Subject: Edge-wiping station for our solar glass lines

Hello,

I run the automation group of a solar module maker. Before lamination, both cross edges of every glass sheet must be wiped with isopropanol. We do this by hand, and the result varies. We want a twin-portal gantry station with a conveyor beneath it and a travelling wiping head on each portal. We fit out four lines a year, one station each.

Sheets are 820 mm wide across the line, 850 mm long, 2 to 6.8 mm thick and up to 12 kg. Each edge needs a clean band at least 20 mm deep over the full width. We need a sheet every 15 s, two shifts a day, with the next sheet already waiting in the station. Each head carriage must carry 15 kg of tooling. Solvent should be dosed in repeatable steps of no more than 2.5 ml, from 70 litres kept at the station. Operators must be able to change the wiping pad without tools.

Glass arrives and leaves at 933 mm above the floor. The free floor is 3.3 m across the line by 2.7 m along it, with 2.5 m of headroom. The slab and our hoist allow 800 kg, without solvent. You get 400 V, air at 6 bar and a 150 mm extraction drop with 1 kPa of suction. A hose bundle up to 70 mm thick comes down beside the station and needs holding there.

We treat the space around the wiped edges as explosion zone 2. Solvent must stop by itself if the extraction fails.

Our own machine and welding shop will build it. There is no money for moulds or dies at this number, and our tumbler takes pieces up to 300 mm; anything longer is deburred by hand. We aim at 60,000 euros a station, without the control cabinet.

Regards,
Head of Automation

The designer's answer:

**What fifteen seconds leaves for wiping**

The waiting sheet moves up by 920 mm: its own length and a 70 mm gap. At 0.3 m/s, with the last 95 mm at 50 mm/s, that takes 4.7 s. Before it may start, the wiped sheet must run 870 mm to clear the first stop, which takes another 2.9 s. A head must then reach the far edge, wipe 820 mm and return beyond it, which is about 1.4 m each way.

A 20 mm ball screw, 1.9 m between bearings, may turn at no more than about 15.1 × 10⁷ × 17 / 1,900² = 710 rpm if it is to stay safely below its whirling speed. With 20 mm lead that is 0.24 m/s, so out and back takes nearly 12 s and the cycle passes 19 s. A 32 mm screw with twice that lead would be fast enough, but it weighs 12 kg against 0.5 kg for a toothed belt, and costs more. I choose a 32 mm wide AT5 belt at 1 m/s. With 2.8 s of travel and some 2.3 s for stops, pushers and lifts, the moves then add up to about 13 s before ramps.

**Two frames on the floor, not on a plate**

A common base plate would keep the portals aligned. At 2.0 × 1.5 m and 20 mm thick it weighs 471 kg, which leaves too little of the 800 kg. Instead, each portal is a welded frame of S235 tube, 100 × 60, on screw levellers. Two side frames tie the portals together. Shims of 2 to 6 mm and 13 mm holes for M10 screws take up the welding error.

The beam stands with its 100 mm side upright and has a 4 mm wall. A laden carriage of about 23 kg at mid-span bends it by 226 × 1,840³ / (48 × 210,000 × 1.53 × 10⁶) = 0.09 mm. The axis hangs from four clamps on welded seats, shimmed until the rail runs true.

Tube suits the shop: a long piece needs only its sawn ends and holes deburred by hand. Most small plates are laser-cut and tumbled.

**The traverse, from motor to carriage**

The axis body is a catalogue aluminium profile, bought by the length. Eight a year would never pay for a die of our own. We mill the rail's seat and shoulder.

- **Need:** 23 kg at 5 m/s² takes 115 N, plus felt drag of a few tens of newtons.
- **Drive:** a 400 W servo gives 1.27 N m. Through a 10:1 gearbox at 88% and a pulley of 205 mm a turn, that is 340 N. At 3,000 rpm the carriage runs at 1.025 m/s.
- **Peak:** 1,000 N is 33 N m at the pulley, within the gearbox's 35 and the coupling's 52.
- **Bearings:** belt tension loads the pulley with 2,000 N, 33.5 mm outside two 6305 bearings whose centres are 36 mm apart. The nearer one carries 2,000 × 69.5 / 36 = 3.9 kN, against a static rating of about 11 kN. The dynamic one, about 22 kN, gives (22 / 3.9)³ = 180 million turns, or 13 million cycles.
- **Shaft:** where the C45 shaft steps down to 20 mm, 2,000 × 25.5 / 785 gives 65 N/mm². With a notch factor of 2.5 for the sharp shoulder, and the peak torque, that is some 175, against about 230 that C45 endures in reversed bending.
- **Guide:** 15 kg held 60 mm off the rail gives 8.8 N m, or 210 N across the 42 mm wide rail, shared by two blocks rated for over 10 kN each.
- **Overrun:** the shock absorbers take 12 J from the carriage and 1,000 N × 12 mm = 12 J from the drive. They are rated at 30 J.

**Pressing on 2 mm and on 6.8 mm glass**

A lift that stops at a set height would squeeze the felt by 4.8 mm more on the thickest sheet than on the thinnest, and only 6 mm of felt stands out of its block. So a guided air cylinder presses instead. The felt lands after 39 to 44 mm of its 50 mm stroke. At 1 bar the 25 mm piston gives 49 N, and the head's weight brings this to some 65 to 70 N on any thickness. A pilot check valve holds the head if air fails.

The felt sits in an 82 × 32 mm pocket and is cut 1 mm larger, so it grips without a fastener and is pulled out by hand.

**Holding the edge from below**

Rollers would fill the space under the edge. Two belts, 690 mm apart, leave it open, but thin glass then needs help. Even if all 850 mm of a 2 mm sheet shared the load, 65 N at mid-span would bend it by 65 × 690³ / (48 × 70,000 × 567) = 11 mm. An acetal rod therefore lies under each edge, 1.5 mm below the belt tops. It sits on a steel trough whose nozzles draw vapour down past the edge.

The belts run on HDPE strips in catalogue beams. The worm gearmotor's 30 N m gives about 590 N at the drums; sliding two full sheets takes some 70 N.

Polyurethane pads stop the sheet. Two air pushers of 120 N each then move it against acetal datum blocks. At a friction of 0.3 the heaviest sheet resists with 35 N.

**A dose that does not depend on the filter**

Opening a valve for a set time would give less solvent as the filter clogs. I use a plunger of 16 mm with a 10 mm stroke: 201 mm² × 10 mm = 2.0 ml. Its outlet valve opens at 3 bar, above the feed pump's 2 bar, so the pump cannot push solvent through by itself.

The container is folded and welded 304 sheet. Between the suction tube's end and a level 50 mm below the rim it holds 0.286 × 0.526 × 0.531 m, or 80 litres.

**Vapour, hoses and cables**

The 150 mm pipe ends in a hood and suction bar above the glass. The hollow far post and the bridge beam carry the troughs' vapour to it. A suction switch closes at 250 Pa; while it is open, pump and dosing stay off.

The front head's lines run in an energy chain. The rear head's four lines stand in a free bow, 1,100 mm long, which saves a second chain, tray and brackets. Three quick couplings and a cable connector part them. Servo cables run to their own sockets, and the socket of the intrinsically safe level circuit lies more than 50 mm from the others.

A separate anchored column, 160 mm square, holds the hose bundle in two trumpets with an 80 mm bore. They are printed in PA12, which needs no mould. A hose peg between them is 45 mm long and ends 8 mm short of the thickest bundle.

The trumpets don't grip, so the bundle's weight hangs in a woven support grip above them. Even solid copper, 70 mm thick and as long as the 2.5 m of headroom, would weigh 86 kg. The grip is bought for 100 kg; its strand leans out by 45 degrees, so it holds 100 × 0.71 = 71 kg of bundle. Copper would have to fill 71 / 86 = 83% of the bundle to weigh that, and insulated cables and hoses stay well below. An M12 screw holds its eye to a fourth holder block near the column's top. There even 840 N, 109 mm out from the column, and as much again outward, 40 mm above the block's lower edge, pull the block's upper M8 screw with 840 × (109 + 40) / 65 = 1.9 kN, a small load for a steel rivet nut in a 4 mm wall.

**Building and looking after it**

1. Build the conveyor on its feet, then set the portals over it and tie them.
2. Fit the hose bridge and extraction.
3. Assemble each axis on the bench, hang it, and add its head.
4. Align portals and conveyor, then drill their floor anchors.
5. Add the chain, ducts and dosing stand, then set and anchor the container and column.
6. Dock the service cart with two star knobs.

The front head parks over the cart's cup, where its felt is flushed and scraped. Three tracking rollers travel loose and are screwed to the conveyor's crossmembers on site.

**Check against the brief**

- **Clean band:** met, 26 mm on both edges. The felt overruns the sheet's far side by only about 5 mm, so the centring must be set with care.
- **Sheet every 15 s, next one waiting:** about 13 s by sum of moves; to be tested with ramps and valve delays.
- **Two shifts a day:** some 3,800 cycles. The life of felt, cylinders and rear bow isn't shown, and needs an endurance run before release.
- **15 kg tooling:** met by the carriage and the lifting force, 227 N against about 153 N. The lift's guides must still be checked against their catalogue load for the ramps' side thrust, 15 × 5 = 75 N. Such a tool also rests on the glass with its full weight, so the light wiping force holds only for the head as built. To wipe with it, the lift's lower port needs a regulator that carries the tool; it isn't in the model yet.
- **Dose and store:** met, 2.0 ml and 80 litres.
- **Pad change without tools:** met by the press fit.
- **Transfer height:** met, 932.5 mm, adjustable at the feet.
- **Space:** met, 2.95 × 2.42 m and 2.21 m high.
- **Mass:** 585 kg by a first estimate, which may be 100 kg short; to be weighed.
- **400 V, 6 bar, 150 mm drop:** met, if the cabinet makes the servos' 230 V from phase and neutral or by a transformer. The airflow, estimated at 0.025 m³/s for each trough, is to be measured.
- **Hose bundle:** met. The 80 mm bores hold it sideways, and the support grip carries up to 71 kg, more than cables and hoses of that thickness weigh. A bundle thinner than 63 mm takes a smaller grip under the same screw.
- **Solvent stops without suction:** to be tested. The switch is there, but the interlock runs in the control cabinet.
- **Zone 2:** missed as it stands. The electrical parts on the heads, the conveyor, the dosing stand and the cleaning cup work close to wet glass, felt or solvent. They are bought rated, down to the limit sensors, reed switches and plugs. The servos, valve terminal with its sensor plugs, junction box with its power inlet, motor, encoder and bus sockets, stop button and air unit are not. They must be exchanged for rated ones, unless the plant's zone plan puts them outside the zone; rated servos would cost more, and their size may change the drive ends.
- **60,000 euros:** not costed. Catalogue profiles, sawn tube, printed trumpets and the single chain serve it.

Two design choices also stay open. The rear bow is less protected than a chain; if it fails its endurance run, a second chain must replace it. The rear head parks over a plain pan that is mopped by hand; the plant has yet to say whether that will do, or a second cleaning cup is needed.

The model below still has the unrated servos and the other unrated parts named with them. Next we have to:

1. Settle the zone plan with the plant, then choose rated parts for all that stays inside the zone and draw them in; no station is released before that.
2. Cost the station with them.

design.py (build123d, millimetres) builds the pieces and their assembly, and ends with product, the parts list, where each made piece names the folder of its shop programs. Its other words: bodies: what moves as one, the first standing still; joins: how the copies of a body hold; joints: a tree, each at 0 in the pose drawn; flexible: thin and springy; loops: pins that close a linkage; couples: gears, screws, belts and cables; cables: drawn only; order: each copy with the way it comes from, and how far; show: about six seconds of the product at work; yearly: how many are made in a year; spec: the ratings, loads, sizes and flows of such a product; drives: what moves each axis; tools: tool points with their payload. Part 1 of 8:

FILE: design.py
"""Twin-portal edge-wiping station for solar glass: two belt axes with wiping heads over a twin-strand conveyor."""

import math
from collections import defaultdict, namedtuple
from contextlib import contextmanager
from types import SimpleNamespace as Sizes

from build123d import *


# ======================================================================== Stock and holes

PX, NX, PY, NY, UP, DOWN = (1, 0, 0), (-1, 0, 0), (0, 1, 0), (0, -1, 0), (0, 0, 1), (0, 0, -1)
BOTH = (-1, 1)
PITCH = {4: 0.7, 5: 0.8, 6: 1, 8: 1.25, 10: 1.5, 12: 1.75, 16: 2, 20: 2.5}  # ISO 261
CLEARANCE = {4: 4.5, 5: 5.5, 6: 6.6, 8: 9, 10: 11, 12: 13.5, 16: 17.5, 20: 22}  # ISO 273
COUNTERBORE = {4: 8, 5: 10, 6: 11, 8: 15}  # DIN 974
RIVET_NUT, RIVET_SHANK = {5: (7, 10), 6: (9, 12), 8: (11, 14)}, 4  # body and length as set; the part without thread
DRILL_POINT = 118

Drilled = namedtuple("Drilled", "at along d depth blind tap thread pitch sink sink_depth nut", defaults=(False, 0, 0, 0, 0, 0, 0))
Bar = namedtuple("Bar", "section axis start end holes mitres", defaults=((), (0, 0)))
Plate = namedtuple("Plate", "outline thickness corner holes", defaults=((),))
Folded = namedtuple("Folded", "length width thickness radius flanges holes", defaults=((),))


def plain(d, along, depth, points, blind=False):
    return [Drilled(p, along, d, depth, blind) for p in points]


def clear(m, along, depth, points, sunk=0):
    return [Drilled(p, along, CLEARANCE[m], depth, sink=COUNTERBORE[m] if sunk else 0, sink_depth=sunk) for p in points]


def tapped(m, along, thread, points, blind=False, pitch=0):
    pitch = pitch or PITCH[m]
    return [Drilled(p, along, round(m - pitch + 0.01, 1), thread + 3 * pitch * blind, blind, m, thread, pitch) for p in points]


def riveted(m, along, wall, points):
    """Holes for rivet nuts, where a tube's wall is too thin to tap"""
    return [Drilled(p, along, RIVET_NUT[m][0], wall, nut=m) for p in points]


def grid(xs, ys, zs):
    xs, ys, zs = (v if isinstance(v, (list, tuple)) else [v] for v in (xs, ys, zs))
    return [(x, y, z) for x in xs for y in ys for z in zs]


def pair(distance, middle=0):
    return middle - distance / 2, middle + distance / 2


def polar(r, degrees):
    return r * math.cos(math.radians(degrees)), r * math.sin(math.radians(degrees))


def circle(d, count, z, first=45, about=(0, 0)):
    return [(about[0] + x, about[1] + y, z) for x, y in (polar(d / 2, first + 360 * k / count) for k in range(count))]


def port_zs(c):
    """Where a guided cylinder has its two ports."""
    return pair(c.length - 30, c.length / 2)


def oblong(xs, ys):
    return [(xs[0], ys[0]), (xs[1], ys[0]), (xs[1], ys[1]), (xs[0], ys[1])]


def symmetric(half):
    return half + [(-x, y) for x, y in reversed(half)]


def flat(w, h):
    return {"type": "rect", "w": w, "h": h}


def box(w, h, wall):
    return {"type": "box", "w": w, "h": h, "wall": wall, "r": 2 * wall}  # EN 10219


def pipe(d, wall):
    return {"type": "tube", "d": d, "wall": wall}


def round_bar(d):
    return {"type": "round", "d": d}


def angle_bar(w, h, wall):
    return {"type": "angle", "w": w, "h": h, "wall": wall}


def profile(outline, *voids):
    return {"type": "polygon", "outline": outline, "holes": list(voids)}


def screw_port(d, about):
    return [p[:2] for p in circle(d, 16, 0, 0, about)]


def t_slot(slot, mouth, inward):
    """The corners of a T-slot, in the order of an anticlockwise outline."""
    half = [(-slot.mouth / 2, 0), (-slot.mouth / 2, slot.lip), (-slot.wide / 2, slot.lip), (-slot.wide / 2, slot.deep)]
    return [(mouth[0] + a * inward[1] + b * inward[0], mouth[1] - a * inward[0] + b * inward[1]) for a, b in symmetric(half)]


SLOT_8 = Sizes(mouth=8, lip=3, wide=14, deep=11, screw=6, nut=6, neck=2, piece="Hammer nut M6")
SLOT_10 = Sizes(mouth=10, lip=4, wide=18, deep=13, screw=8, nut=7, neck=3, piece="Hammer nut M8")
SLOT_10_M6 = Sizes(**{**vars(SLOT_10), "screw": 6, "piece": "Wide hammer nut M6"})
BEARING = Sizes(bore=25, d=62, w=17, inner=36.8, outer=37.2)  # 6305-2RS; balls and seals count to the outer ring
DRUM_BEARING = Sizes(bore=17, d=35, w=10, inner=22.8, outer=23.2)  # 6003-2RS
KEY = Sizes(shaft=20, w=6, length=25, in_shaft=3.5, in_hub=2.8)  # DIN 6885 A
STUB_KEY = Sizes(shaft=16, w=5, length=22, in_shaft=3, in_hub=2.3, from_end=13)  # DIN 6885 A
END_WASHER = Sizes(d=28, t=2)
BORE_CLIP = Sizes(groove=65, width=2.15, t=2, d=54)  # DIN 472, 62
CAP_HEAD = {4: (7, 3), 5: (8.5, 4), 6: (10, 5), 8: (13, 6), 10: (16, 8), 12: (18, 10)}  # ISO 4762: head, key
BUTTON_HEAD = {4: (7.6, 2.2, 2.5), 5: (9.5, 2.75, 3)}  # ISO 7380: head, height, key
HEX_NUT = {6: (10, 5.2), 12: (18, 10.8), 16: (24, 14.8)}  # ISO 4032: across flats, height
SENSOR = Sizes(thread=12, pitch=1, tail=22, on_head=45, in_cup=14, at_roller=31)  # barrel M12 x 1 of IEC 60947-5-2, and how far it stands out of its lock nut
SENSOR_BOX = Sizes(w=30, length=60, h=16, screws=48, sockets=(14, 20), plug=12)
SENSOR_BOX_HOLES = clear(4, DOWN, SENSOR_BOX.h, grid(0, pair(SENSOR_BOX.screws), SENSOR_BOX.h))
ELBOW = Sizes(thread=5, stud=4, d=13, h=24, leg_z=17, reach=22)
COUPLER = Sizes(thread=12, pitch=1, stud=14, tail=24, h=62)

# ======================================================================== Portals

SPAN, PORTAL_GAP, TOP = 1840, 1350, 1200
TUBE, DEEP, WALL, BEAM_WALL = 60, 100, 3, 4
HALF = TUBE / 2
SQUARE = box(TUBE, TUBE, WALL)
BEAM_OFFSET, BEAM_Z = DEEP / 2 + HALF, TOP - DEEP / 2
AXIS_OFFSET = 165  # from a portal's legs to its pulley shafts
FRONT = Sizes(name="front", y=0, side=1, beam=(-180, 2050), start=-75, carriage=1850, travel=(-1400, 0), plugs=-90)
REAR = Sizes(name="rear", y=PORTAL_GAP, side=-1, beam=(-410, SPAN + HALF), start=-400, carriage=1270, travel=(-1300, 100), plugs=0)

PAD = Sizes(length=200, w=60, t=25, anchors=160)
ANCHOR_LENGTH = 50  # the part of each resin anchor above the floor
LEVELLER = Sizes(d=55, base=50, thread=45, pitch=2, spindle=80, threaded=52, relief=5, relief_d=42, bolt=140)  # a bolt of 120 to 160 is picked to suit the setting
FOOT = Sizes(w=110, length=280, t=15, z=125, bolts=200)
PLUG = Sizes(t=5, deep=15, wall=2.5, tight=0.08)  # plugs and caps grip by thin ribs, 1 larger as moulded, which are drawn pressed flat
LEG_Z = FOOT.z + FOOT.t
FLOOR_PAD = Bar(flat(PAD.w, PAD.t), "X", *pair(PAD.length), clear(12, DOWN, PAD.t, grid(pair(PAD.anchors), 0, PAD.t / 2)) + tapped(20, DOWN, PAD.t, [(0, 0, PAD.t / 2)]))
TOMMY_HOLE = plain(8, NX, LEVELLER.thread, [(LEVELLER.thread / 2, 0, LEVELLER.spindle - 11)])
FOOT_PLATE = Plate(oblong(pair(FOOT.w), pair(FOOT.length)), FOOT.t, 15, clear(20, DOWN, FOOT.t, grid(0, pair(FOOT.bolts), FOOT.t)))

DUCT = Sizes(w=60, deep=60, wall=2, lid=1.5, skirt=12.5, barb=0.5, length=925, screws=800, short=300, short_screws=36, outlet=14)
WIDE_DUCT = Sizes(w=100, deep=55, z=720, cap=12, inlet_z=725, outlet_z=470, port=25, grommet_z=865)
BEAM_DUCT_X, BEAM_DUCT_Z = 1342, 1130
EARTH = Sizes(w=20, t=16, length=200, y=-34, z=600, screws=180, leads=10, pitch=16, beam_y=290, rail_y=860, on_lid=(115, -20), on_pedestal=(305, 725), from_beam_end=18)
TRAY_BRACKET_XS, TRAY_FOOT_SCREWS = (-110, 855, 1820), 36

LEG = Bar(box(TUBE, DEEP, WALL), "Z", 0, TOP - PLUG.t - LEG_Z)
DUCT_LEG = LEG._replace(holes=riveted(5, PX, WALL, grid(-HALF, 0, pair(DUCT.screws, WIDE_DUCT.z - LEG_Z))) + riveted(5, NX, WALL, grid(HALF, EARTH.y, pair(EARTH.screws, EARTH.z - LEG_Z))))
FRONT_BEAM = Bar(box(TUBE, DEEP, BEAM_WALL), "X", *FRONT.beam,
                 riveted(6, DOWN, BEAM_WALL, [(x, -10, DEEP / 2) for at in TRAY_BRACKET_XS for x in pair(TRAY_FOOT_SCREWS, at)])
                 + riveted(5, PY, BEAM_WALL, grid(pair(DUCT.screws, BEAM_DUCT_X), -HALF, BEAM_DUCT_Z - BEAM_Z)))
DOSING = Sizes(posts=(695, 1215), y=1375, top=1720, foot=10, screws=(90, 26), pumps=(750, 1140), reach=170)
REAR_BEAM = Bar(FRONT_BEAM.section, "X", *REAR.beam)
CLAMP = Sizes(length=130, w=100, t=20, seat=15, seat_w=40, screws=80, first=140, pitch=550, count=4)
AXIS_SEAT = Bar(flat(CLAMP.seat_w, CLAMP.seat), "X", *pair(CLAMP.length), tapped(8, DOWN, CLAMP.seat, grid(pair(CLAMP.screws), 0, CLAMP.seat / 2)))

FLANGE = Sizes(w=116, h=130, t=12, on_leg=15, screws=(90, 80), zs=(335, 825), hole=13, shim=4, window=70)
LEG_FLANGE = Plate(oblong(pair(FLANGE.w), pair(FLANGE.h)), FLANGE.on_leg, 5, tapped(10, DOWN, FLANGE.on_leg, grid(*map(pair, FLANGE.screws), FLANGE.on_leg)))
POST_FLANGE = LEG_FLANGE._replace(thickness=FLANGE.t, holes=plain(FLANGE.hole, DOWN, FLANGE.t, grid(*map(pair, FLANGE.screws), FLANGE.t)))  # 1.5 of play each way
# A shim of 2 to 6 is picked for each flange once the frames stand
FLANGE_SHIM = LEG_FLANGE._replace(thickness=FLANGE.shim, holes=plain(FLANGE.hole, UP, FLANGE.shim, grid(*map(pair, FLANGE.screws), 0)) + plain(FLANGE.window, UP, FLANGE.shim, [(0, 0, 0)]))
STOP_BLOCK, STOP_BLOCK_Z = Bar(flat(20, 35), "X", *pair(FLANGE.w)), 918


def trunking(w, deep):
    x, neck, catch = w / 2, deep - DUCT.skirt - 0.5, deep - 10
    inner = x - DUCT.lid - DUCT.wall
    return profile(symmetric([(x, 0), (x, neck), (x - DUCT.lid - DUCT.barb, neck), (x - DUCT.lid - DUCT.barb, catch), (x - DUCT.lid, catch), (x - DUCT.lid, deep - DUCT.lid),
                              (inner, deep - DUCT.lid), (inner, neck - DUCT.wall), (x - DUCT.wall, neck - DUCT.wall), (x - DUCT.wall, DUCT.wall)]))


def trunking_lid(w, deep):
    x, catch = w / 2, deep - 10
    return profile(symmetric([(x - DUCT.lid, deep - DUCT.lid), (x - DUCT.lid, catch), (x - DUCT.lid - DUCT.barb, catch), (x - 1, deep - DUCT.skirt), (x, deep - DUCT.skirt), (x, deep)]))


CABLE_DUCT = Bar(trunking(DUCT.w, DUCT.deep), "Z", *pair(DUCT.length), clear(5, NY, DUCT.wall, grid(0, DUCT.wall, pair(DUCT.screws))))
CABLE_DUCT_LID = Bar(trunking_lid(DUCT.w, DUCT.deep), "Z", *pair(DUCT.length))
SHORT_DUCT = Bar(CABLE_DUCT.section, "Z", *pair(DUCT.short), clear(5, NY, DUCT.wall, grid(0, DUCT.wall, pair(DUCT.short_screws, -45))))
SHORT_DUCT_LID = Bar(CABLE_DUCT_LID.section, "Z", *pair(DUCT.short))
DUCT_PORT_Y = 21
LEG_DUCT = Bar(trunking(WIDE_DUCT.w, WIDE_DUCT.deep), "Z", *pair(DUCT.length), CABLE_DUCT.holes
               + plain(WIDE_DUCT.port, PX, DUCT.wall, [(-WIDE_DUCT.w / 2, DUCT_PORT_Y, WIDE_DUCT.grommet_z - WIDE_DUCT.z)])
               + plain(WIDE_DUCT.port, NX, DUCT.wall, grid(WIDE_DUCT.w / 2, DUCT_PORT_Y, [WIDE_DUCT.inlet_z - WIDE_DUCT.z, WIDE_DUCT.outlet_z - WIDE_DUCT.z])))  # cable ports
LEG_DUCT_LID = Bar(trunking_lid(WIDE_DUCT.w, WIDE_DUCT.deep), "Z", *pair(DUCT.length))
GROMMET = Sizes(w=38, h=56, t=4, rim=32, bore=19, lip=27)

# ======================================================================== Side frames, hose bridge, extraction

POST_Z, RAIL_Z = (270, 890), 650
POST_Y = DEEP / 2 + FLANGE.on_leg + FLANGE.shim + FLANGE.t + HALF
RAIL_Y = (POST_Y + HALF, PORTAL_GAP - POST_Y - HALF)
RAIL_RING_YS, BRIDGE_RING_XS = (737, 980), (155, 450, 1285, 1580)
RING = Sizes(d=86, t=3, w=22, stand=28, ear=18, ears=15, stud=14, slit=3, screw=11, lug=14, lugs=30)
VALVE = Sizes(y=310, z=578, length=320, h=110, plate=(-195, 175), plate_z=(-63, 77), t=8, rail_screws=310, rail_z=64, screws=(304, 90), spare=(-184, (-52, 66)))
INPUT = Sizes(xs=(-70, -48, -26, -4), ys=(-30, 2), top=54, thread=12, deep=8, plug=14.5, plug_h=12)  # M12 sockets of IEC 61076-2-101, two inputs in each
JUNCTION = Sizes(length=260, h=90, deep=70, z=565, screws=280, wall=3, terminals=40, gland=14, gland_d=16, gland_pitch=28)  # M12 glands for one cable of 3 to 7 each
INLET = Sizes(x=-70, length=73, w=43, h=29, flange=(93, 4), screws=(83, 32), window=(60, 35))  # bulkhead housing, size 10 B of EN 175301-801
INLET_HOLES = clear(4, DOWN, INLET.flange[1], grid(*map(pair, INLET.screws), INLET.flange[1]))
# The cabinet's other cables are plugged in under a shelf: three motors, two encoders, the bus and, over 50 away from all, the level sensor's barrier circuit
SHELF = Sizes(y=650, z=570, length=320, h=200, t=2, reach=70, screws=240, socket_at=38)
SOCKET = Sizes(thread=20, pitch=1.5, flats=24, nut=4, barrel=23, tail=24, motors=(-140, -100, -60), encoders=(-20, 20), bus=60, level=140)
SHELF_SCREWS = clear(6, DOWN, SHELF.t, grid(pair(SHELF.screws), RAIL_Z - SHELF.z, SHELF.t))
SOCKET_SHELF = Folded(SHELF.length, SHELF.h, SHELF.t, 2, {270: SHELF.reach},
                      SHELF_SCREWS + plain(SOCKET.thread + 0.4, PY, SHELF.t, grid([*SOCKET.motors, *SOCKET.encoders, SOCKET.bus, SOCKET.level], -SHELF.h / 2, SHELF.socket_at)))
FAR_DUCT_Y, FAR_DUCT_Z = 600, 635
STOP_BUTTON_Y, AIR_UNIT_Y, FITTING_SCREWS = 900, 1090, 90
DOCK = Sizes(y=300, length=260, h=40, t=5, knobs=220)  # where the service cart is made fast, with its cup under the front head; its lines are unplugged before it is let go
NEAR_RAIL = Bar(SQUARE, "Y", *RAIL_Y, riveted(8, DOWN, WALL, grid(0, RAIL_RING_YS, HALF)) + riveted(6, PX, WALL, grid(-HALF, pair(VALVE.rail_screws, VALVE.y), VALVE.z + VALVE.rail_z - RAIL_Z))
                + riveted(6, NX, WALL, grid(HALF, pair(SHELF.screws, SHELF.y), 0)))
FAR_RAIL = Bar(SQUARE, "Y", *RAIL_Y, riveted(5, PX, WALL, grid(-HALF, pair(DUCT.screws, FAR_DUCT_Y), FAR_DUCT_Z - RAIL_Z))
               + riveted(5, NX, WALL, grid(HALF, pair(FITTING_SCREWS, STOP_BUTTON_Y) + pair(FITTING_SCREWS, AIR_UNIT_Y), 0)) + riveted(8, NX, WALL, grid(HALF, pair(DOCK.knobs, DOCK.y), 0)))
SIDE_POST = Bar(SQUARE, "Z", 0, POST_Z[1] - POST_Z[0])
VALVE_PLATE_SCREWS = clear(6, UP, VALVE.t, grid(pair(VALVE.rail_screws), VALVE.rail_z, 0))
VALVE_PLATE = Plate(oblong(VALVE.plate, VALVE.plate_z), VALVE.t, 4, VALVE_PLATE_SCREWS + tapped(5, UP, VALVE.t, grid(*map(pair, VALVE.screws), 0) + grid(pair(JUNCTION.screws), JUNCTION.z - VALVE.z, 0))
                    + clear(8, UP, VALVE.t, grid(*VALVE.spare, 0)))
TERMINAL_HOLES = clear(5, DOWN, 10, grid(*map(pair, VALVE.screws), 10))
JUNCTION_HOLES = clear(5, DOWN, 5, grid(pair(JUNCTION.screws), 0, 5))
FITTING_HOLES = clear(5, DOWN, 5, grid(pair(FITTING_SCREWS), 0, 5))
EARTH_HOLES = clear(5, DOWN, 6, grid(pair(EARTH.screws), 0, 6))

BRIDGE = Sizes(y=440, top=1213, foot=330, foot_w=60, t=10, screws=(30, 296), hole=11, gusset=100, gusset_t=6, gusset_x=16)
BRIDGE_BASE, BRIDGE_Z = RAIL_Z + HALF + 2 * BRIDGE.t, BRIDGE.top - HALF
BRIDGE_POINTS = grid(*map(pair, BRIDGE.screws), BRIDGE.t / 2)
BRIDGE_SEAT = Bar(flat(BRIDGE.t, 50), "Y", *pair(BRIDGE.foot), tapped(8, DOWN, BRIDGE.t, BRIDGE_POINTS))
BRIDGE_FOOT = Bar(flat(BRIDGE.t, BRIDGE.foot_w), "Y", *pair(BRIDGE.foot), plain(BRIDGE.hole, DOWN, BRIDGE.t, BRIDGE_POINTS))  # 1.5 of play each way
ADJUSTER = Sizes(w=30, h=25, t=12, gap=8, screw=25)  # a screw at each end of a foot sets the bridge along the rail
ADJUSTER_BLOCK = Bar(flat(ADJUSTER.w, ADJUSTER.t), "Z", 0, ADJUSTER.h, tapped(8, NY, ADJUSTER.t, [(0, ADJUSTER.t / 2, 1.5 * BRIDGE.t)]))
# The troughs' hoses end on the far post. Post and beam lead their vapour round the glass to two necks on the suction bar
SPIGOT = Sizes(d=50, wall=1.5, length=50, necks=(1040, 1110), zs=(750, 820), hose=56)
SPIGOT_BORE = SPIGOT.d - 2 * SPIGOT.wall
SUCTION_SWITCH = Sizes(z=890, thread=8, flats=13, neck=8, d=44, h=40, bore=3)  # on the back of the far post; it closes at 250 Pa of suction
TAB = Sizes(x=1480, w=60, h=170, t=5, screws=36)
BRIDGE_BEAM = Bar(SQUARE, "Z", 0, SPAN, riveted(8, NX, WALL, grid(HALF, 0, BRIDGE_RING_XS)) + riveted(6, NY, WALL, grid(0, HALF, pair(TAB.screws, TAB.x)))
                  + plain(SPIGOT_BORE, PX, WALL, grid(-HALF, 0, SPIGOT.necks)), (-45, 45))


def gusset(w, h, tip=8):
    return [(0, 0), (w, 0), (w, tip), (tip, h), (0, h)]


BRIDGE_GUSSET = Plate(gusset(BRIDGE.gusset, BRIDGE.gusset), BRIDGE.gusset_t, 1)
MAST_X, MAST_TOP, MAST_DUCT_X, MAST_DUCT_Z = 870, 2200, 905, 1690
EXHAUST = Sizes(x=900, y=570, d=150, wall=1.5, joints=(1150, 1350, 1550), stays=(1300, 2170), branch=80, branches=((410, -30, 240), (540, 60, 470)), band=24)
# Each branch is a tap for a hand hose, and is shut by a damper while the station runs. A wing screw bears on the flap's spindle
DAMPER = Sizes(length=100, spindle_z=70, spindle=10, square=8, boss=24, arm_x=82, arm_t=4, screw_x=52, lug=45, screw=50, play=0.4)
LEVER = Sizes(length=112, w=38, t=15, at=(-70, 8), screws=(-60, -32))
LEVER_SCREWS = clear(5, DOWN, DAMPER.arm_t, grid(LEVER.screws, LEVER.at[1], DAMPER.arm_t))
DAMPER_ARM = Plate([(-70, -8), (70, -12), (140, -42), (180, 14), (127, 26), (70, 12), (-70, 20)], DAMPER.arm_t, 6, LEVER_SCREWS)
LEVER_HOLES = tapped(5, DOWN, LEVER.t, grid(LEVER.screws, LEVER.at[1], LEVER.t))
MAST = Bar(box(DEEP, TUBE, WALL), "Z", 0, MAST_TOP - BRIDGE.top, riveted(5, PY, WALL, grid(MAST_DUCT_X - MAST_X, -HALF, pair(DUCT.screws, MAST_DUCT_Z - BRIDGE.top)))
           + riveted(8, NY, WALL, grid(EXHAUST.x - MAST_X, HALF, [z - BRIDGE.top for z in EXHAUST.stays])))
MAST_GUSSET = Plate(gusset(70, 240), BRIDGE.gusset_t, 1)
HANGER_X, SHORT_DUCT_Z = 690, 1035
DUCT_HANGER = Bar(SQUARE, "Z", -HALF, BRIDGE_Z - HALF - SHORT_DUCT_Z, riveted(5, PX, WALL, grid(-HALF, pair(DUCT.short_screws), 0)))
HOOD = Sizes(x=980, top=1045, length=360, w=200, h=60, t=1.5, port=20, ports=12, first_port=850, pitch=26, bar=(810, 1680), bar_z=1015, bar_w=100, bar_h=30)
PORT_XS, SUCTION_Y = [HOOD.first_port + HOOD.pitch * k for k in range(HOOD.ports)], EXHAUST.y - (HOOD.w + HOOD.bar_w) / 2
HOSE_SPIGOT = Bar(pipe(SPIGOT.d, SPIGOT.wall), "Z", -SPIGOT.length, 0)
SUCTION_HOOD = Folded(HOOD.length, HOOD.w, HOOD.t, 2, dict.fromkeys((0, 90, 180, 270), HOOD.h),
                      plain(EXHAUST.d - 2 * EXHAUST.wall, UP, HOOD.t, [(EXHAUST.x - HOOD.x, 0, 0)]) + plain(HOOD.port, NY, HOOD.t, grid([x - HOOD.x for x in PORT_XS], HOOD.w / 2, HOOD.top - HOOD.bar_z)))
SUCTION_BAR = Bar(box(HOOD.bar_w, HOOD.bar_h, 2), "X", *HOOD.bar, plain(HOOD.port, NY, 2, grid(PORT_XS, HOOD.bar_w / 2, 0))
                  + plain(SPIGOT_BORE, DOWN, 2, grid(SPIGOT.necks, BRIDGE.y - SUCTION_Y, HOOD.bar_h / 2)))
HOOD_FLOOR = Plate(oblong(pair(HOOD.length), pair(HOOD.w)), HOOD.t, 4)
SUCTION_TAB = Plate(oblong(pair(TAB.w), (0, TAB.h)), TAB.t, 2, clear(6, DOWN, TAB.t, grid(pair(TAB.screws), BRIDGE_Z - HOOD.bar_z - HOOD.bar_h / 2, TAB.t)))
BRIDGE_POST = Bar(SQUARE, "Z", 0, BRIDGE_Z - BRIDGE_BASE, [], (0, -45))
SUCTION_SWITCH_SEAT = riveted(SUCTION_SWITCH.thread, PX, WALL, [(-HALF, 0, SUCTION_SWITCH.z - BRIDGE_BASE)])
SUCTION_POST = BRIDGE_POST._replace(holes=plain(SPIGOT_BORE, NX, WALL, grid(HALF, 0, [z - BRIDGE_BASE for z in SPIGOT.zs])) + SUCTION_SWITCH_SEAT)
HOOD_SPIGOT = Bar(pipe(EXHAUST.d, EXHAUST.wall), "Z", 0, EXHAUST.joints[0] - HOOD.top)
EXHAUST_PIPE = Bar(HOOD_SPIGOT.section, "Z", 0, EXHAUST.joints[1] - EXHAUST.joints[0])

# ======================================================================== Belt axes
# Across an axis, sizes count from its pulley shafts toward its carriage.
# Its body is a catalogue belt-axis profile 80 x 100, bought by the length

AXIS = Sizes(length=2100, back=-45, front=35, h=100, z=1165, wall=4, recess=26.5, recess_z=(-2, 46), port=-40, port_zs=(25, -8, -41), top_slot=-15, low_slot=10)
AXIS_TOP = AXIS.z + AXIS.h / 2
PULLEY = Sizes(teeth=41, pitch=5, d=64, w=36, flange=68, hub=32, groove=(2.7, 1.2))  # AT5
BELT = Sizes(w=32, t=1.5, z=1187)  # 32 AT5
RAIL = Sizes(w=42, t=15, z=1136, rows=24, first=30, pitch=60, count=35, shoulder=3)  # wide rail, size 27
BLOCK = Sizes(length=73, w=62, top=27, under=4, screws=(32, 46), thread=6, apart=166)
RAIL_POINTS = [(RAIL.first + RAIL.pitch * k - AXIS.length / 2, z) for k in range(RAIL.count) for z in pair(RAIL.rows)]
RAIL_HOLES = clear(4, NY, RAIL.t, [(x, RAIL.t, z) for x, z in RAIL_POINTS], sunk=5)
SHOULDER_Z = RAIL.z + RAIL.w / 2 - AXIS.z
BELT_CHAMBER = [(-41, -2), (22.5, -2), (22.5, 46), (-4, 46), (-4, 35), (-26, 35), (-26, 46), (-41, 46), (-41, 31), (-35, 31), (-35, 19), (-41, 19)]
LOWER_CHAMBER = [(-35, -46), (-1, -46), (-1, -35), (20, -35), (20, -46), (27, -46), (27, -6), (-35, -6), (-35, -14), (-41, -14), (-41, -35), (-35, -35)]


def axis_section(spare=0):
    """The rail lies on a milled seat, against a milled shoulder; spare is what the raw profile has more on both."""
    seat, shoulder, rib, (low, high) = AXIS.front + spare, SHOULDER_Z - spare, AXIS.front + RAIL.shoulder, AXIS.recess_z
    return profile([(AXIS.back, -AXIS.h / 2), *t_slot(SLOT_8, (AXIS.low_slot, -AXIS.h / 2), (0, 1)), (seat, -AXIS.h / 2), (seat, shoulder), (rib, shoulder), (rib, low), (AXIS.recess, low),
                    (AXIS.recess, high), (AXIS.front, high), (AXIS.front, AXIS.h / 2), *t_slot(SLOT_8, (AXIS.top_slot, AXIS.h / 2), (0, -1)), (AXIS.back, AXIS.h / 2)], BELT_CHAMBER, LOWER_CHAMBER)


AXIS_PROFILE = Bar(axis_section(), "X", *pair(AXIS.length),
                   tapped(4, NY, 8, [(x, AXIS.front, RAIL.z - AXIS.z + z) for x, z in RAIL_POINTS])
                   + [h for s in BOTH for h in tapped(5, (-s, 0, 0), 18, grid(s * AXIS.length / 2, AXIS.port, AXIS.port_zs), blind=True)])
CLAMP_REACH = AXIS_OFFSET + AXIS.top_slot - BEAM_OFFSET
CLAMP_SEAT_HOLES = clear(8, DOWN, CLAMP.t, grid(pair(CLAMP.screws), -CLAMP_REACH / 2, CLAMP.t / 2), sunk=8)
CLAMP_SLOT_HOLES = clear(6, DOWN, CLAMP.t, grid(pair(CLAMP.screws), CLAMP_REACH / 2, CLAMP.t / 2), sunk=9)
AXIS_CLAMP = Bar(flat(CLAMP.w, CLAMP.t), "X", *pair(CLAMP.length), CLAMP_SEAT_HOLES + CLAMP_SLOT_HOLES)

# Heights in a housing count from the face under its lid
HOUSING = Sizes(w=100, drive=176, idle=106, lid=4, pocket=70, pocket_deep=44, upper=-49, lower=-85, passage=48, lid_screws=86, edge=2, fixture=-27)
HOUSING_Z = AXIS_TOP - HOUSING.lid
SEAT_FLOOR, PULLEY_Z = HOUSING.lower - BEARING.w, BELT.z - HOUSING_Z
SHAFT = Sizes(top=-7, collar=32, stub=STUB_KEY.shaft, shoulder=-103, end=-129, seat=25.01, pulley=20.01, step=-49.5)  # seats k5; the pulley's hub bears on the inner ring, clear of the step
COUPLING = Sizes(d=40, length=50, hub=18, z=-161, screw=13.5, slit=1.5, seat=5)
SERVO = Sizes(w=60, body=56, pilot=50, bolts=70, shaft=14, shaft_length=30, flange=8, length=165, cap=55, rotor=30, plug_zs=(-124, -150), plug_out=48, plug_length=62)  # 60 mm servo flange
GEARBOX = Sizes(w=60, length=75, flange=8, adapter=66, shaft=16, shaft_length=33, ring=45, sun=5, ratio=10, clamp=34, clamp_at=(11, -63))
SPACER = Sizes(d=BEARING.d - 0.2, bore=HOUSING.passage, h=HOUSING.upper - BEARING.w - HOUSING.lower)
BELT_CAP = Sizes(h=38, t=3, nose=45)
GEARBOX_HOLES = clear(5, UP, GEARBOX.flange, circle(SERVO.bolts, 4, -GEARBOX.flange))
SERVO_HOLES = clear(5, UP, SERVO.flange, circle(SERVO.bolts, 4, -SERVO.flange))
HOUSING_LID = Plate(oblong(pair(HOUSING.w), pair(HOUSING.w)), HOUSING.lid, HOUSING.edge, clear(4, DOWN, HOUSING.lid, grid(pair(HOUSING.lid_screws), pair(HOUSING.lid_screws), HOUSING.lid)))


def tie_holes(side):
    return clear(5, PX, HOUSING.w, grid(-HOUSING.w / 2, side * AXIS.port, [AXIS.z + z - HOUSING_Z for z in AXIS.port_zs]), sunk=6)


def housing_holes(*sides):
    lid = tapped(4, DOWN, 9, grid(pair(HOUSING.lid_screws), pair(HOUSING.lid_screws), 0), blind=True)
    fixture = lambda s: plain(5, PX, 8, [(-HOUSING.w / 2, s * HOUSING.fixture, h.at[2]) for h in tie_holes(s)[::2]], blind=True)
    return lid + [h for s in sides for h in tie_holes(s) + fixture(s)]


def drive_holes(side):
    hubs = pair(COUPLING.length - COUPLING.hub, COUPLING.z + COUPLING.length / 2)
    access = plain(10, NX, 38, grid(HOUSING.w / 2, side * COUPLING.screw, hubs))  # a key's way to the coupling's screws
    return tapped(5, UP, 12, circle(SERVO.bolts, 4, -HOUSING.drive), blind=True) + access


CARRIAGE = Sizes(length=240, h=120, t=12, z=1155)
CARRIAGE_BACK = AXIS.front + BLOCK.top
LIFT = Sizes(bore=25, rod=12, guide=16, guides=70, stroke=50, w=93, t=42, length=88, yoke=10, gap=6, screws=38, screw_zs=(20, 68), z=1110)
LIFT_REGULATOR = Sizes(out=10, d=10, h=22, knob=14, knob_h=16, pilot=4)  # in the upper port; the check valve in the lower one takes its pilot air ahead of it, at 6 bar
PUSHER = Sizes(bore=16, rod=8, guide=10, guides=52, stroke=25, w=70, t=36, length=80, yoke=16, gap=6, screws=29, screw_zs=(8,))
GRIP = Sizes(length=42, h=46, plate=4, screws=(25, 38), land=29, step=9, gap=6, draw=7, bolts=24, bolt_z=8, sunk=6.5, slide=(-4, 10))  # a clamp of 8 teeth on each end of the belt
GRIP_XS = pair(GRIP.length + GRIP.gap)
GRIP_DEEP = CARRIAGE_BACK - PULLEY.d / 2 - BELT.t
BLOCK_SCREWS = [h for x in pair(BLOCK.apart) for h in clear(6, NY, CARRIAGE.t, grid(pair(BLOCK.screws[0], x), CARRIAGE.t / 2, pair(BLOCK.screws[1], RAIL.z - CARRIAGE.z)), sunk=5.5)]
GRIP_SCREWS, SLOT_SCREWS = (clear(6, NY, CARRIAGE.t, grid(pair(GRIP.bolts, x), CARRIAGE.t / 2, BELT.z + GRIP.bolt_z - CARRIAGE.z), sunk=GRIP.sunk) for x in GRIP_XS)
TENSION_SLOT = Sizes(at=(GRIP_XS[1] + sum(GRIP.slide) / 2, *SLOT_SCREWS[0].at[1:]), centres=GRIP.bolts + GRIP.slide[1] - GRIP.slide[0])  # the belt stretches 8 as it is tensioned
# At an overrun a shock absorber meets the end housing: 12 J of the laden carriage at full speed, and 12 J of the drive's peak over the stroke
BUFFER = Sizes(thread=14, pitch=1.5, length=70, out=20, rod=6, stroke=12, across=45, z=1189, holder=40, deep=26, screws=28)
BUFFER_XS = pair(CARRIAGE.length - BUFFER.holder)
BUFFER_SCREWS = clear(6, NY, CARRIAGE.t, grid(BUFFER_XS, CARRIAGE.t / 2, pair(BUFFER.screws, BUFFER.z - CARRIAGE.z)), sunk=GRIP.sunk)
BUFFER_HOLDER = Bar(flat(BUFFER.holder, BUFFER.holder), "Y", -BUFFER.deep, 0, tapped(6, NY, 13, grid(0, 0, pair(BUFFER.screws)), blind=True)
                    + tapped(BUFFER.thread, NX, BUFFER.holder, [(BUFFER.holder / 2, BUFFER.across - CARRIAGE_BACK, 0)], pitch=BUFFER.pitch))
CARRIAGE_PLATE = Bar(flat(CARRIAGE.t, CARRIAGE.h), "X", *pair(CARRIAGE.length),
                     BLOCK_SCREWS + GRIP_SCREWS + BUFFER_SCREWS + tapped(6, NY, CARRIAGE.t, grid(pair(LIFT.screws), CARRIAGE.t / 2, [LIFT.z + z - CARRIAGE.z for z in LIFT.screw_zs])))
PINCH_SCREWS = clear(4, DOWN, GRIP_DEEP - GRIP.step, grid(*map(pair, GRIP.screws), GRIP_DEEP - GRIP.step))
DRAW_HOLE = clear(6, PX, GRIP.length, [(-GRIP.length / 2, 0, GRIP.draw)])
BELT_BLOCK = Bar(flat(GRIP.length, GRIP.h), "Z", 0, GRIP_DEEP, PINCH_SCREWS + tapped(6, DOWN, 12, grid(pair(GRIP.bolts), -GRIP.bolt_z, GRIP_DEEP), blind=True))
# The felt lands on the glass after 39 to 44 of the lift's stroke; the rest follows its wear. The down stroke is regulated to 1 bar at its port, so it presses with 65 N, weight included
HEAD = Sizes(ends=(-90, 115), w=40, t=15, screws=40, pillars=64, pillar=67)
WIPER = Sizes(length=90, w=40, h=28, pocket=(82, 32, 9), corner=6, felt=15, grip=1, port=10, passage=4)
HEAD_Z = LIFT.z - LIFT.gap - LIFT.yoke - HEAD.t
WIPER_Z = HEAD_Z - HEAD.pillar - WIPER.h
WIPER_SCREWS = clear(6, UP, WIPER.h, grid(pair(HEAD.pillars), 0, 0), sunk=16)
WIPER_BLOCK = Bar(flat(WIPER.length, WIPER.w), "Z", 0, WIPER.h, WIPER_SCREWS + tapped(10, DOWN, WIPER.port, [(0, 0, WIPER.h)], blind=True, pitch=1) + plain(WIPER.passage, DOWN, WIPER.h, [(0, 0, WIPER.h)]))
HEAD_PILLAR = Bar(pipe(14, 3), "Z", 0, HEAD.pillar)
DOSER = Sizes(w=24, h=32, inlet_z=20, coil=28, coil_h=25, core=10, plug=30)
# Two blocks are set on a rod by thumb screws: the sensor of the lower finds the glass, that of the upper sees the wet film
PROBE = Sizes(x=-75, rod=12, rod_zs=(-79, 26), block=25, ends=(-45, 13), sensor=-30, settings=((-55, -45), (-19, -90)))
THUMB = Sizes(d=24, h=8, neck=12, neck_h=10, stud=10)  # DIN 464, M6
PROBE_ROD = Bar(round_bar(PROBE.rod), "Z", *PROBE.rod_zs)
PROBE_SEAT = tapped(SENSOR.thread, DOWN, PROBE.block, [(PROBE.sensor, 0, PROBE.block / 2)], pitch=SENSOR.pitch)
PROBE_BLOCK = Bar(flat(PROBE.block, PROBE.block), "X", *PROBE.ends, PROBE_SEAT + plain(PROBE.rod + 0.2, DOWN, PROBE.block, [(0, 0, PROBE.block / 2)]) + tapped(6, PY, 8, [(0, -PROBE.block / 2, 0)]))
FILTER = Sizes(x=95, y=-28, head=36, head_h=24, bowl=34, h=72, port=10, port_z=-15, screws=24, arm_screw_y=8)
FILTER_SCREWS = clear(5, DOWN, HEAD.t, grid(pair(FILTER.screws), FILTER.y, HEAD.t / 2))
FILTER_ARM = Bar(flat(HEAD.t, HEAD.w), "Y", FILTER.y - FILTER.head / 2, HEAD.w / 2, FILTER_SCREWS + tapped(5, DOWN, HEAD.t, grid(pair(FILTER.screws), FILTER.arm_screw_y, HEAD.t / 2)))
HEAD_SCREWS = clear(6, UP, HEAD.t, grid(pair(HEAD.screws), 0, -HEAD.t / 2), sunk=7)
FILTER_ARM_SCREWS = clear(5, DOWN, HEAD.t, grid(pair(FILTER.screws, FILTER.x), FILTER.arm_screw_y, HEAD.t / 2))
HEAD_BAR = Bar(flat(HEAD.w, HEAD.t), "X", *HEAD.ends, HEAD_SCREWS + FILTER_ARM_SCREWS + tapped(6, DOWN, HEAD.t, grid(pair(HEAD.pillars), 0, HEAD.t / 2))
               + plain(PROBE.rod + 0.2, DOWN, HEAD.t, [(PROBE.x, 0, HEAD.t / 2)]) + tapped(6, NY, 15, [(PROBE.x, HEAD.w / 2, 0)]))
FELT_PAD = Plate(oblong(*(pair(size + WIPER.grip) for size in WIPER.pocket[:2])), WIPER.felt, WIPER.corner)
UPRIGHT = Sizes(w=100, t=8, top=1480, box_z=115)
LIMIT_SWITCH = Sizes(length=26, reach=(-8, 26), t=10)
SWITCH_HOLE = clear(6, UP, LIMIT_SWITCH.t, [(0, 0, -LIMIT_SWITCH.t)])

TRAY = Sizes(x=(-145, 1885), y=175, w=110, h=24, t=2, z=1268, screws=86, lug=(30, 8), lug_screw_zs=(28, 100))
CHAIN = Sizes(pitch=56, w=66, h=35, plate=3, bar=14, pin=8, bend=45, run=18, end=50, screws=26, screw_at=35, x=1785)
CHAIN_Z = TRAY.z + TRAY.t + CHAIN.h / 2
CHAIN_TOP = CHAIN_Z + CHAIN.h / 2 + sum(polar(CHAIN.pitch, CHAIN.bend * k)[1] for k in (1, 2, 3))
TRAY_MIDDLE = sum(TRAY.x) / 2
TRAY_SCREWS = clear(5, DOWN, TRAY.t, grid([x - TRAY_MIDDLE for x in TRAY_BRACKET_XS], pair(TRAY.screws), TRAY.t))
CHAIN_TRAY = Folded(TRAY.x[1] - TRAY.x[0], TRAY.w, TRAY.t, 2, {90: TRAY.h, 270: TRAY.h}, TRAY_SCREWS + clear(5, DOWN, TRAY.t, grid(CHAIN.x + CHAIN.screw_at - TRAY_MIDDLE, pair(CHAIN.screws), TRAY.t)))
TRAY_FOOT_HOLES, TRAY_LUG_HOLES = clear(6, DOWN, 5, grid(pair(TRAY_FOOT_SCREWS), -10, 5)), clear(8, NY, 5, grid(0, HALF, TRAY.lug_screw_zs))
TRAY_BRACKET = Folded(60, TUBE, 5, 5, {90: 112}, TRAY_FOOT_HOLES + TRAY_LUG_HOLES)
TRAY_LUG = Bar(flat(*TRAY.lug), "Z", 18, TRAY_BRACKET.flanges[90], tapped(8, NY, TRAY.lug[1], grid(0, TRAY.lug[1] / 2, TRAY.lug_screw_zs)))
TRAY_ARM = Bar(flat(20, 20), "Y", BEAM_OFFSET + HALF + TRAY.lug[1] - TRAY.y, TRAY.w / 2, tapped(5, DOWN, 10, grid(0, pair(TRAY.screws) + pair(CHAIN.screws), 10), blind=True))
UPRIGHT_BACK = CARRIAGE_BACK + CARRIAGE.t + LIFT.t
DRIVER = Sizes(w=40, t=15, screws=22, offset=FRONT.carriage - CHAIN.x - CHAIN.screw_at, reach=AXIS_OFFSET + UPRIGHT_BACK - TRAY.y)
CHAIN_ARM = Bar(flat(DRIVER.t, DRIVER.w), "Y", -CHAIN.w / 2, DRIVER.reach,
                tapped(5, UP, DRIVER.t, grid(0, pair(CHAIN.screws), -DRIVER.t / 2)) + tapped(6, NY, 14, grid(pair(DRIVER.screws), DRIVER.reach, 0), blind=True))
UPRIGHT_SCREWS = clear(6, DOWN, UPRIGHT.t, grid(pair(LIFT.screws), LIFT.screw_zs, UPRIGHT.t))
ARM_SCREWS = clear(6, DOWN, UPRIGHT.t, grid(pair(DRIVER.screws, DRIVER.offset), CHAIN_TOP + DRIVER.t / 2 - LIFT.z, UPRIGHT.t))
HEAD_UPRIGHT = Plate(oblong(pair(UPRIGHT.w), (5, UPRIGHT.top - LIFT.z)), UPRIGHT.t, 5, UPRIGHT_SCREWS + ARM_SCREWS
                     + tapped(4, DOWN, UPRIGHT.t, grid(0, pair(SENSOR_BOX.screws, UPRIGHT.box_z), UPRIGHT.t)))
# The rear head's four lines are parted at quick couplings on a slanted bracket
CLUSTER = Sizes(angle=(65, 50, 6), ends=(-22, 98), lean=25, screw_z=26, xs=pair(30, 67), ys=(24, 51))
CLUSTER_SCREWS = clear(6, NY, CLUSTER.angle[2], [(x, CLUSTER.angle[2], z) for x, z, _ in circle(DRIVER.screws, 2, 0, CLUSTER.lean, (0, CLUSTER.screw_z))])
CLUSTER_SEATS = tapped(COUPLER.thread, DOWN, CLUSTER.angle[2], grid(CLUSTER.xs[::-1], CLUSTER.ys[::-1], CLUSTER.angle[2]), pitch=COUPLER.pitch)
COUPLING_BRACKET = Bar(angle_bar(*CLUSTER.angle), "X", *CLUSTER.ends, CLUSTER_SCREWS + CLUSTER_SEATS)
HEAD_LINES = ("Quick coupling", "Quick coupling", "Head connector", "Quick coupling")  # air, air, cable, solvent
# The rear head's lines are gripped by a gland at each end of their bow: one on its upright, one on the first pump's shelf, at the middle of the travel
BOW = Sizes(thread=25, pitch=1.5, flats=30, h=30, line=6, spacing=7, angle=(60, 120, 10), w=50, reach=36, on_shelf=(-35, -115), rise=100)
BOW_LINES = grid(pair(BOW.spacing), pair(BOW.spacing), 0)
BOW_Z = CHAIN_TOP + DRIVER.t / 2 + BOW.angle[1] - BOW.angle[2]
HOSE_HOLDER = Bar(angle_bar(*BOW.angle), "X", *pair(BOW.w), tapped(6, PY, BOW.angle[2], grid(pair(DRIVER.screws), 0, BOW.angle[1] - BOW.angle[2]))
                  + tapped(BOW.thread, UP, BOW.angle[2], [(0, BOW.reach, 0)], pitch=BOW.pitch))

# ======================================================================== Conveyor

STRAND_XS, DRIVE_Y, IDLER_Y, SHAFT_Z = (515, 1205), 70, 2220, 880
STRAND = Sizes(w=50, h=140, z=828, y=(140, 2150), slots=90, wall=4)
DRUM = Sizes(teeth=32, d=100, w=32, boss=40, boss_length=14, groove=(4.5, 2.5))  # T10
BAND = Sizes(w=25, t=2.5)  # 25 T10, faced with polyamide fabric, on which glass slides at a friction of 0.3
IDLER_D = DRUM.d - 2 * DRUM.groove[1]  # the tips of the teeth run on it
MIDDLE_X, STRAND_LOW = sum(STRAND_XS) / 2, STRAND.z - STRAND.h / 2
SLOT_ZS = pair(STRAND.slots, STRAND.z)
BAND_TOP, HEAD_Y = SHAFT_Z + DRUM.d / 2 + BAND.t, AXIS_OFFSET + UPRIGHT_BACK - LIFT.t / 2
# A sheet of 2 to 6.8 thick runs toward -y. At the first stop each of its cross edges lies under a felt, and two pushers hold it against two datum blocks.
# The next one waits at the second stop, wholly on the belts. Each stop has a pad beside either belt
GLASS = Sizes(w=820, length=850, t=3.2, gap=70)
STOP_PAD = Sizes(d=20, h=20, stud=10)
STOP_YS = [(PORTAL_GAP - GLASS.length - STOP_PAD.d) / 2 + k * (GLASS.length + GLASS.gap) for k in range(2)]
CROSS_YS, STAND_YS, PUSHER_YS, EYE_YS = (400, 1290, 2080), (505, 1780), (385, 1008, 1310, 1950), (345, 1390, 1960)
DATUM_YS = (410, 970, 1220, 1950)
# Beams and belt guides are the catalogue profiles of a conveyor system, 50 x 140 with slot 10 and its wear strip, bought by the length
STRAND_OUTLINE = [(-STRAND.w / 2, -STRAND.h / 2), *t_slot(SLOT_10, (0, -STRAND.h / 2), (0, 1)), (STRAND.w / 2, -STRAND.h / 2), *(p for z in pair(STRAND.slots) for p in t_slot(SLOT_10, (STRAND.w / 2, z), (-1, 0)))]
RETURN_CHAMBER = symmetric([(8.5, -53), (8.5, -32), (21, -32), (21, 32), (8.5, 32), (8.5, 53)])
CORNER_CHAMBERS = [oblong(pair(8, 17 * a), pair(8, 62 * b)) for a in BOTH for b in BOTH]
CROSS_HOLES = clear(8, NY, STRAND.w, grid(CROSS_YS, STRAND.w / 2, -STRAND.slots / 2))
CONVEYOR_BEAM = Bar(profile(STRAND_OUTLINE + [(-a, -b) for a, b in STRAND_OUTLINE], RETURN_CHAMBER, *CORNER_CHAMBERS), "X", *STRAND.y, CROSS_HOLES)
GUIDE = Sizes(h=29.5, lip=3.5, play=0.3, foot=5, screw=(190, 912))
GUIDE_OUTLINE = symmetric([(SLOT_10.wide / 2 - 1, -SLOT_10.lip - GUIDE.foot), (SLOT_10.wide / 2 - 1, -SLOT_10.lip - GUIDE.play), (SLOT_10.mouth / 2 - GUIDE.play, -SLOT_10.lip - GUIDE.play),
                           (SLOT_10.mouth / 2 - GUIDE.play, 0), (STRAND.w / 2, 0), (STRAND.w / 2, GUIDE.h + GUIDE.lip), (BAND.w / 2 + 0.5, GUIDE.h + GUIDE.lip), (BAND.w / 2 + 0.5, GUIDE.h)])
LINK = Sizes(ys=(490, 815), gap=60, cheek=100, cheek_t=20, cheek_zs=(855, 925), screws=30, guide_screws=80, slot_screws=60)  # the far guide is three lengths, with a slide block between them


def guide_length(start, end, screw_ys):
    return Bar(profile(GUIDE_OUTLINE), "X", start, end, [h for s in BOTH for h in tapped(6, (0, -s, 0), 18, grid(screw_ys, s * STRAND.w / 2, GUIDE.screw[1] - STRAND.z - STRAND.h / 2), blind=True)])


LINK_ENDS, LINK_SCREW_YS = ([y for at in LINK.ys for y in pair(apart, at)] for apart in (LINK.gap, LINK.guide_screws))
BELT_GUIDE = guide_length(*STRAND.y, GUIDE.screw[0])
FIRST_GUIDE = guide_length(STRAND.y[0], LINK_ENDS[0], [GUIDE.screw[0], LINK_SCREW_YS[0]])
MIDDLE_GUIDE = guide_length(*LINK_ENDS[1:3], LINK_SCREW_YS[1:3])
LAST_GUIDE = guide_length(LINK_ENDS[3], STRAND.y[1], LINK_SCREW_YS[3])
GUIDE_LINK = Bar(flat(GUIDE.h, STRAND.w), "Y", *pair(LINK.gap - 1), tapped(6, PX, 18, grid(-STRAND.w / 2, pair(LINK.screws), GUIDE.screw[1] - STRAND.z - (STRAND.h + GUIDE.h) / 2), blind=True))
LINK_GUIDE_HOLES = clear(6, PX, LINK.cheek_t, grid(-LINK.cheek_t / 2, pair(LINK.screws) + pair(LINK.guide_screws), GUIDE.screw[1]), sunk=8)
LINK_SLOT_HOLES = clear(8, PX, LINK.cheek_t, grid(-LINK.cheek_t / 2, pair(LINK.slot_screws), SLOT_ZS[1]), sunk=10)
LINK_CHEEK = Bar(flat(LINK.cheek_t, LINK.cheek), "Z", *LINK.cheek_zs, LINK_GUIDE_HOLES + LINK_SLOT_HOLES)
STRUT = 40
STRUT_SIDE = [(-STRUT / 2, -STRUT / 2), *t_slot(SLOT_8, (0, -STRUT / 2), (0, 1))]
STRUT_SECTION = profile([(a * c - b * s, a * s + b * c) for c, s in ((1, 0), (0, 1), (-1, 0), (0, -1)) for a, b in STRUT_SIDE],
                        screw_port(6.8, (0, 0)), *(oblong(pair(7, 13.5 * a), pair(7, 13.5 * b)) for a in BOTH for b in BOTH))
CROSS_LENGTH = STRAND_XS[1] - STRAND_XS[0] - STRAND.w
CROSSMEMBER = Bar(STRUT_SECTION, "X", *pair(CROSS_LENGTH), [h for s in BOTH for h in tapped(8, (-s, 0, 0), 22, [(s * CROSS_LENGTH / 2, 0, 0)], blind=True)])
SPINE_X, SPINE_Z = 820, SLOT_ZS[0] + STRUT
CENTRE_RAIL = Bar(STRUT_SECTION, "Y", 195, 2110, clear(6, DOWN, STRUT, grid(0, CROSS_YS, STRUT / 2)))

CHEEK_T = 10
HUB = Sizes(d=100, t=14, boss=76, h=22, spigot=50, spigot_length=4, relief=30, passage=19, bolts=62)
GUARD = Sizes(y=12, z=(805, 905), t=3, lip=25, screw_zs=(835, 890))
CHEEK_SLOT_HOLES = clear(8, DOWN, CHEEK_T, grid((180, 300), SLOT_ZS[1], CHEEK_T) + grid((170, 230), SLOT_ZS[0], CHEEK_T))
CHEEK_GUIDE_HOLE = clear(6, DOWN, CHEEK_T, [(*GUIDE.screw, CHEEK_T)])
CHEEK_HUB_HOLES = clear(6, DOWN, CHEEK_T, circle(HUB.bolts, 4, CHEEK_T, about=(DRIVE_Y, SHAFT_Z)))
DRIVE_CHEEK = Plate([(GUARD.y, 812), (85, 812), (105, 770), (230, 755), (342, 805), (342, 896), (224, 896), (224, 925), (GUARD.y, 925)], CHEEK_T, 5,
                    CHEEK_SLOT_HOLES + CHEEK_GUIDE_HOLE + CHEEK_HUB_HOLES + plain(HUB.spigot + 0.3, DOWN, CHEEK_T, [(DRIVE_Y, SHAFT_Z, CHEEK_T)])
                    + tapped(5, PX, 12, grid(GUARD.y, GUARD.screw_zs, CHEEK_T / 2), blind=True))
NIP = Sizes(t=4, slot=44, end=202)
NIP_GUARD = Plate(oblong((GUARD.y, NIP.end), (812, 925)) + oblong((GUARD.y, DRIVE_Y + NIP.slot / 2), pair(NIP.slot, SHAFT_Z))[::-1], NIP.t, 3,
                  clear(8, DOWN, NIP.t, [(180, SLOT_ZS[1], NIP.t)]) + clear(6, DOWN, NIP.t, [(*GUIDE.screw, NIP.t)]))
LANE_X, LANE_Z = 616, 689  # the bundle of tubes and leads under the bed
HUB_HOLES = tapped(6, UP, 12, circle(HUB.bolts, 4, 0), blind=True)
IDLER_SLOT_HOLES = clear(8, DOWN, CHEEK_T, grid((2060, 2125), SLOT_ZS[1], CHEEK_T))  # the cheeks slide in the slots to tension the belt

IDLER_AXLE_HOLE = clear(8, DOWN, CHEEK_T, [(IDLER_Y, SHAFT_Z, CHEEK_T)])
IDLER_CHEEK = Plate(oblong((2035, 2275), (818, 896)), CHEEK_T, 12, IDLER_SLOT_HOLES + IDLER_AXLE_HOLE)
AXLE_HOLES = [h for s in BOTH for h in tapped(8, (0, 0, -s), 14, [(0, 0, s * STRAND.w / 2)], blind=True)]
GEARMOTOR = Sizes(x=890, w=80, h=96, y=(-48, 80), worm=40, d=124, fins=24, fin=5, body=(-220, -62), cowl=140, bottom=-280, screws=(55, 56))
SHAFT_LENGTH = 800
DRUM_SHAFT = Sizes(d=19.99, journal=17.01, axle=16.99, collar=20)  # h6 under gearbox and drums, k6 in its bearings; the idlers' axles g6
JOURNAL_Z = STRAND_XS[1] - MIDDLE_X + STRAND.w / 2 + CHEEK_T - HUB.spigot_length
SHAFT_KEY_XS = [x - MIDDLE_X for x in (*STRAND_XS, GEARMOTOR.x)]
ARM_CASE_HOLES = clear(8, UP, CHEEK_T, grid(DRIVE_Y + GEARMOTOR.screws[0], pair(GEARMOTOR.screws[1], SHAFT_Z), 0))
ARM_SLOT_HOLES = clear(6, DOWN, CHEEK_T, grid((230, 275), SPINE_Z, CHEEK_T))
TORQUE_ARM = Plate([(105, 836), (190, 836), (210, 806), (292, 806), (292, 842), (235, 842), (150, 924), (105, 924)], CHEEK_T, 5, ARM_CASE_HOLES + ARM_SLOT_HOLES)
GUARD_LENGTH = STRAND_XS[1] - STRAND_XS[0] + STRAND.w + 2 * CHEEK_T
SHAFT_GUARD = Folded(GUARD_LENGTH, GUARD.z[1] - GUARD.z[0], GUARD.t, 3, {90: GUARD.lip}, clear(5, UP, GUARD.t, grid(pair(GUARD_LENGTH - CHEEK_T), [sum(GUARD.z) / 2 - z for z in GUARD.screw_zs], 0)))

STAND = Sizes(leg=80, low=85, head=136, head_t=10, screws=112, flange=6, sole=16, sole_length=120, sole_screws=102, tie_z=480, foot=85, foot_h=20, stem=100, lug=65, lug_w=34, lug_t=7)
LUG_HOLE = clear(12, DOWN, STAND.lug_t, [(0, STAND.lug, STAND.lug_t)])
STAND_LEG = Bar(box(STAND.leg, STAND.leg, WALL), "Z", STAND.flange, STRAND_LOW - STAND.head_t - STAND.low)
STAND_TIE = Bar(SQUARE, "X", *pair(STRAND_XS[1] - STRAND_XS[0] - STAND.leg), plain(4, UP, WALL, [(0, 0, -HALF)]))  # vent
STAND_HEAD = Plate(oblong(pair(STAND.leg), pair(STAND.head)), STAND.head_t, 5, clear(8, UP, STAND.head_t, grid(0, pair(STAND.screws), 0)))
SOLE_SCREWS = clear(8, DOWN, STAND.flange, grid(pair(STAND.sole_screws), 0, STAND.flange))
STAND_FLANGE = Plate(oblong(pair(STAND.sole_length), pair(STAND.leg)), STAND.flange, 6, SOLE_SCREWS + plain(60, DOWN, STAND.flange, [(0, 0, STAND.flange)]))
STAND_SOLE = STAND_FLANGE._replace(thickness=STAND.sole, holes=tapped(16, UP, STAND.sole, [(0, 0, 0)]) + tapped(8, UP, STAND.sole, grid(pair(STAND.sole_screws), 0, 0)))

CENTRING = Sizes(x=318, w=80, foot=40, foot_w=50, foot_screws=28, t=12, top=936, z=906, heel=(16, 30), saddle=(135, 60, 30), saddle_screws=36, pad=20, pad_h=18)
CENTRING_LOW, SADDLE_Z = STRAND_LOW - CENTRING.foot, CENTRING.z - (PUSHER.t + CENTRING.saddle[2]) / 2
FOOT_SLOT_HOLES = clear(8, UP, CENTRING.foot, grid(STRAND_XS[0] - CENTRING.x, pair(CENTRING.foot_screws), -CENTRING.foot / 2), sunk=10)
PUSHER_FOOT = Bar(flat(CENTRING.foot_w, CENTRING.foot), "X", CENTRING.t, STRAND_XS[0] + STRAND.w / 2 - CENTRING.x,
                  FOOT_SLOT_HOLES + tapped(8, PX, 16, grid(CENTRING.t, pair(CENTRING.foot_screws), (CENTRING.heel[1] - CENTRING.foot) / 2), blind=True))
PUSHER_HEEL = Bar(flat(*CENTRING.heel[::-1]), "Y", *pair(CENTRING.w), clear(8, PX, CENTRING.heel[0], grid(-CENTRING.heel[0] / 2, pair(CENTRING.foot_screws), 0)))
PUSHER_SADDLE = Bar(flat(*CENTRING.saddle[1:]), "X", 0, CENTRING.saddle[0], tapped(6, PX, 16, grid(0, pair(CENTRING.saddle_screws), 0), blind=True))
PLATE_SADDLE_HOLES = clear(6, PX, CENTRING.t, grid(-CENTRING.t / 2, pair(CENTRING.saddle_screws), SADDLE_Z - CENTRING_LOW))
PLATE_CYLINDER_HOLES = clear(5, PX, CENTRING.t, grid(-CENTRING.t / 2, pair(PUSHER.screws), CENTRING.z - CENTRING_LOW))
PUSHER_PLATE = Bar(flat(CENTRING.t, CENTRING.w), "Z", 0, CENTRING.top - CENTRING_LOW,
                   PLATE_SADDLE_HOLES + PLATE_CYLINDER_HOLES + clear(8, PX, CENTRING.t, grid(-CENTRING.t / 2, pair(CENTRING.foot_screws), CENTRING.heel[1] / 2)))
DATUM = Sizes(length=120, reach=80, h=60, t=10, top=915, block=(40, 45), screws=80)
DATUM_X = MIDDLE_X + (GLASS.w + DATUM.block[0]) / 2
DATUM_SLOT_HOLES = clear(8, NY, DATUM.t, grid(pair(DATUM.screws), DATUM.t, DATUM.top - SLOT_ZS[1]))
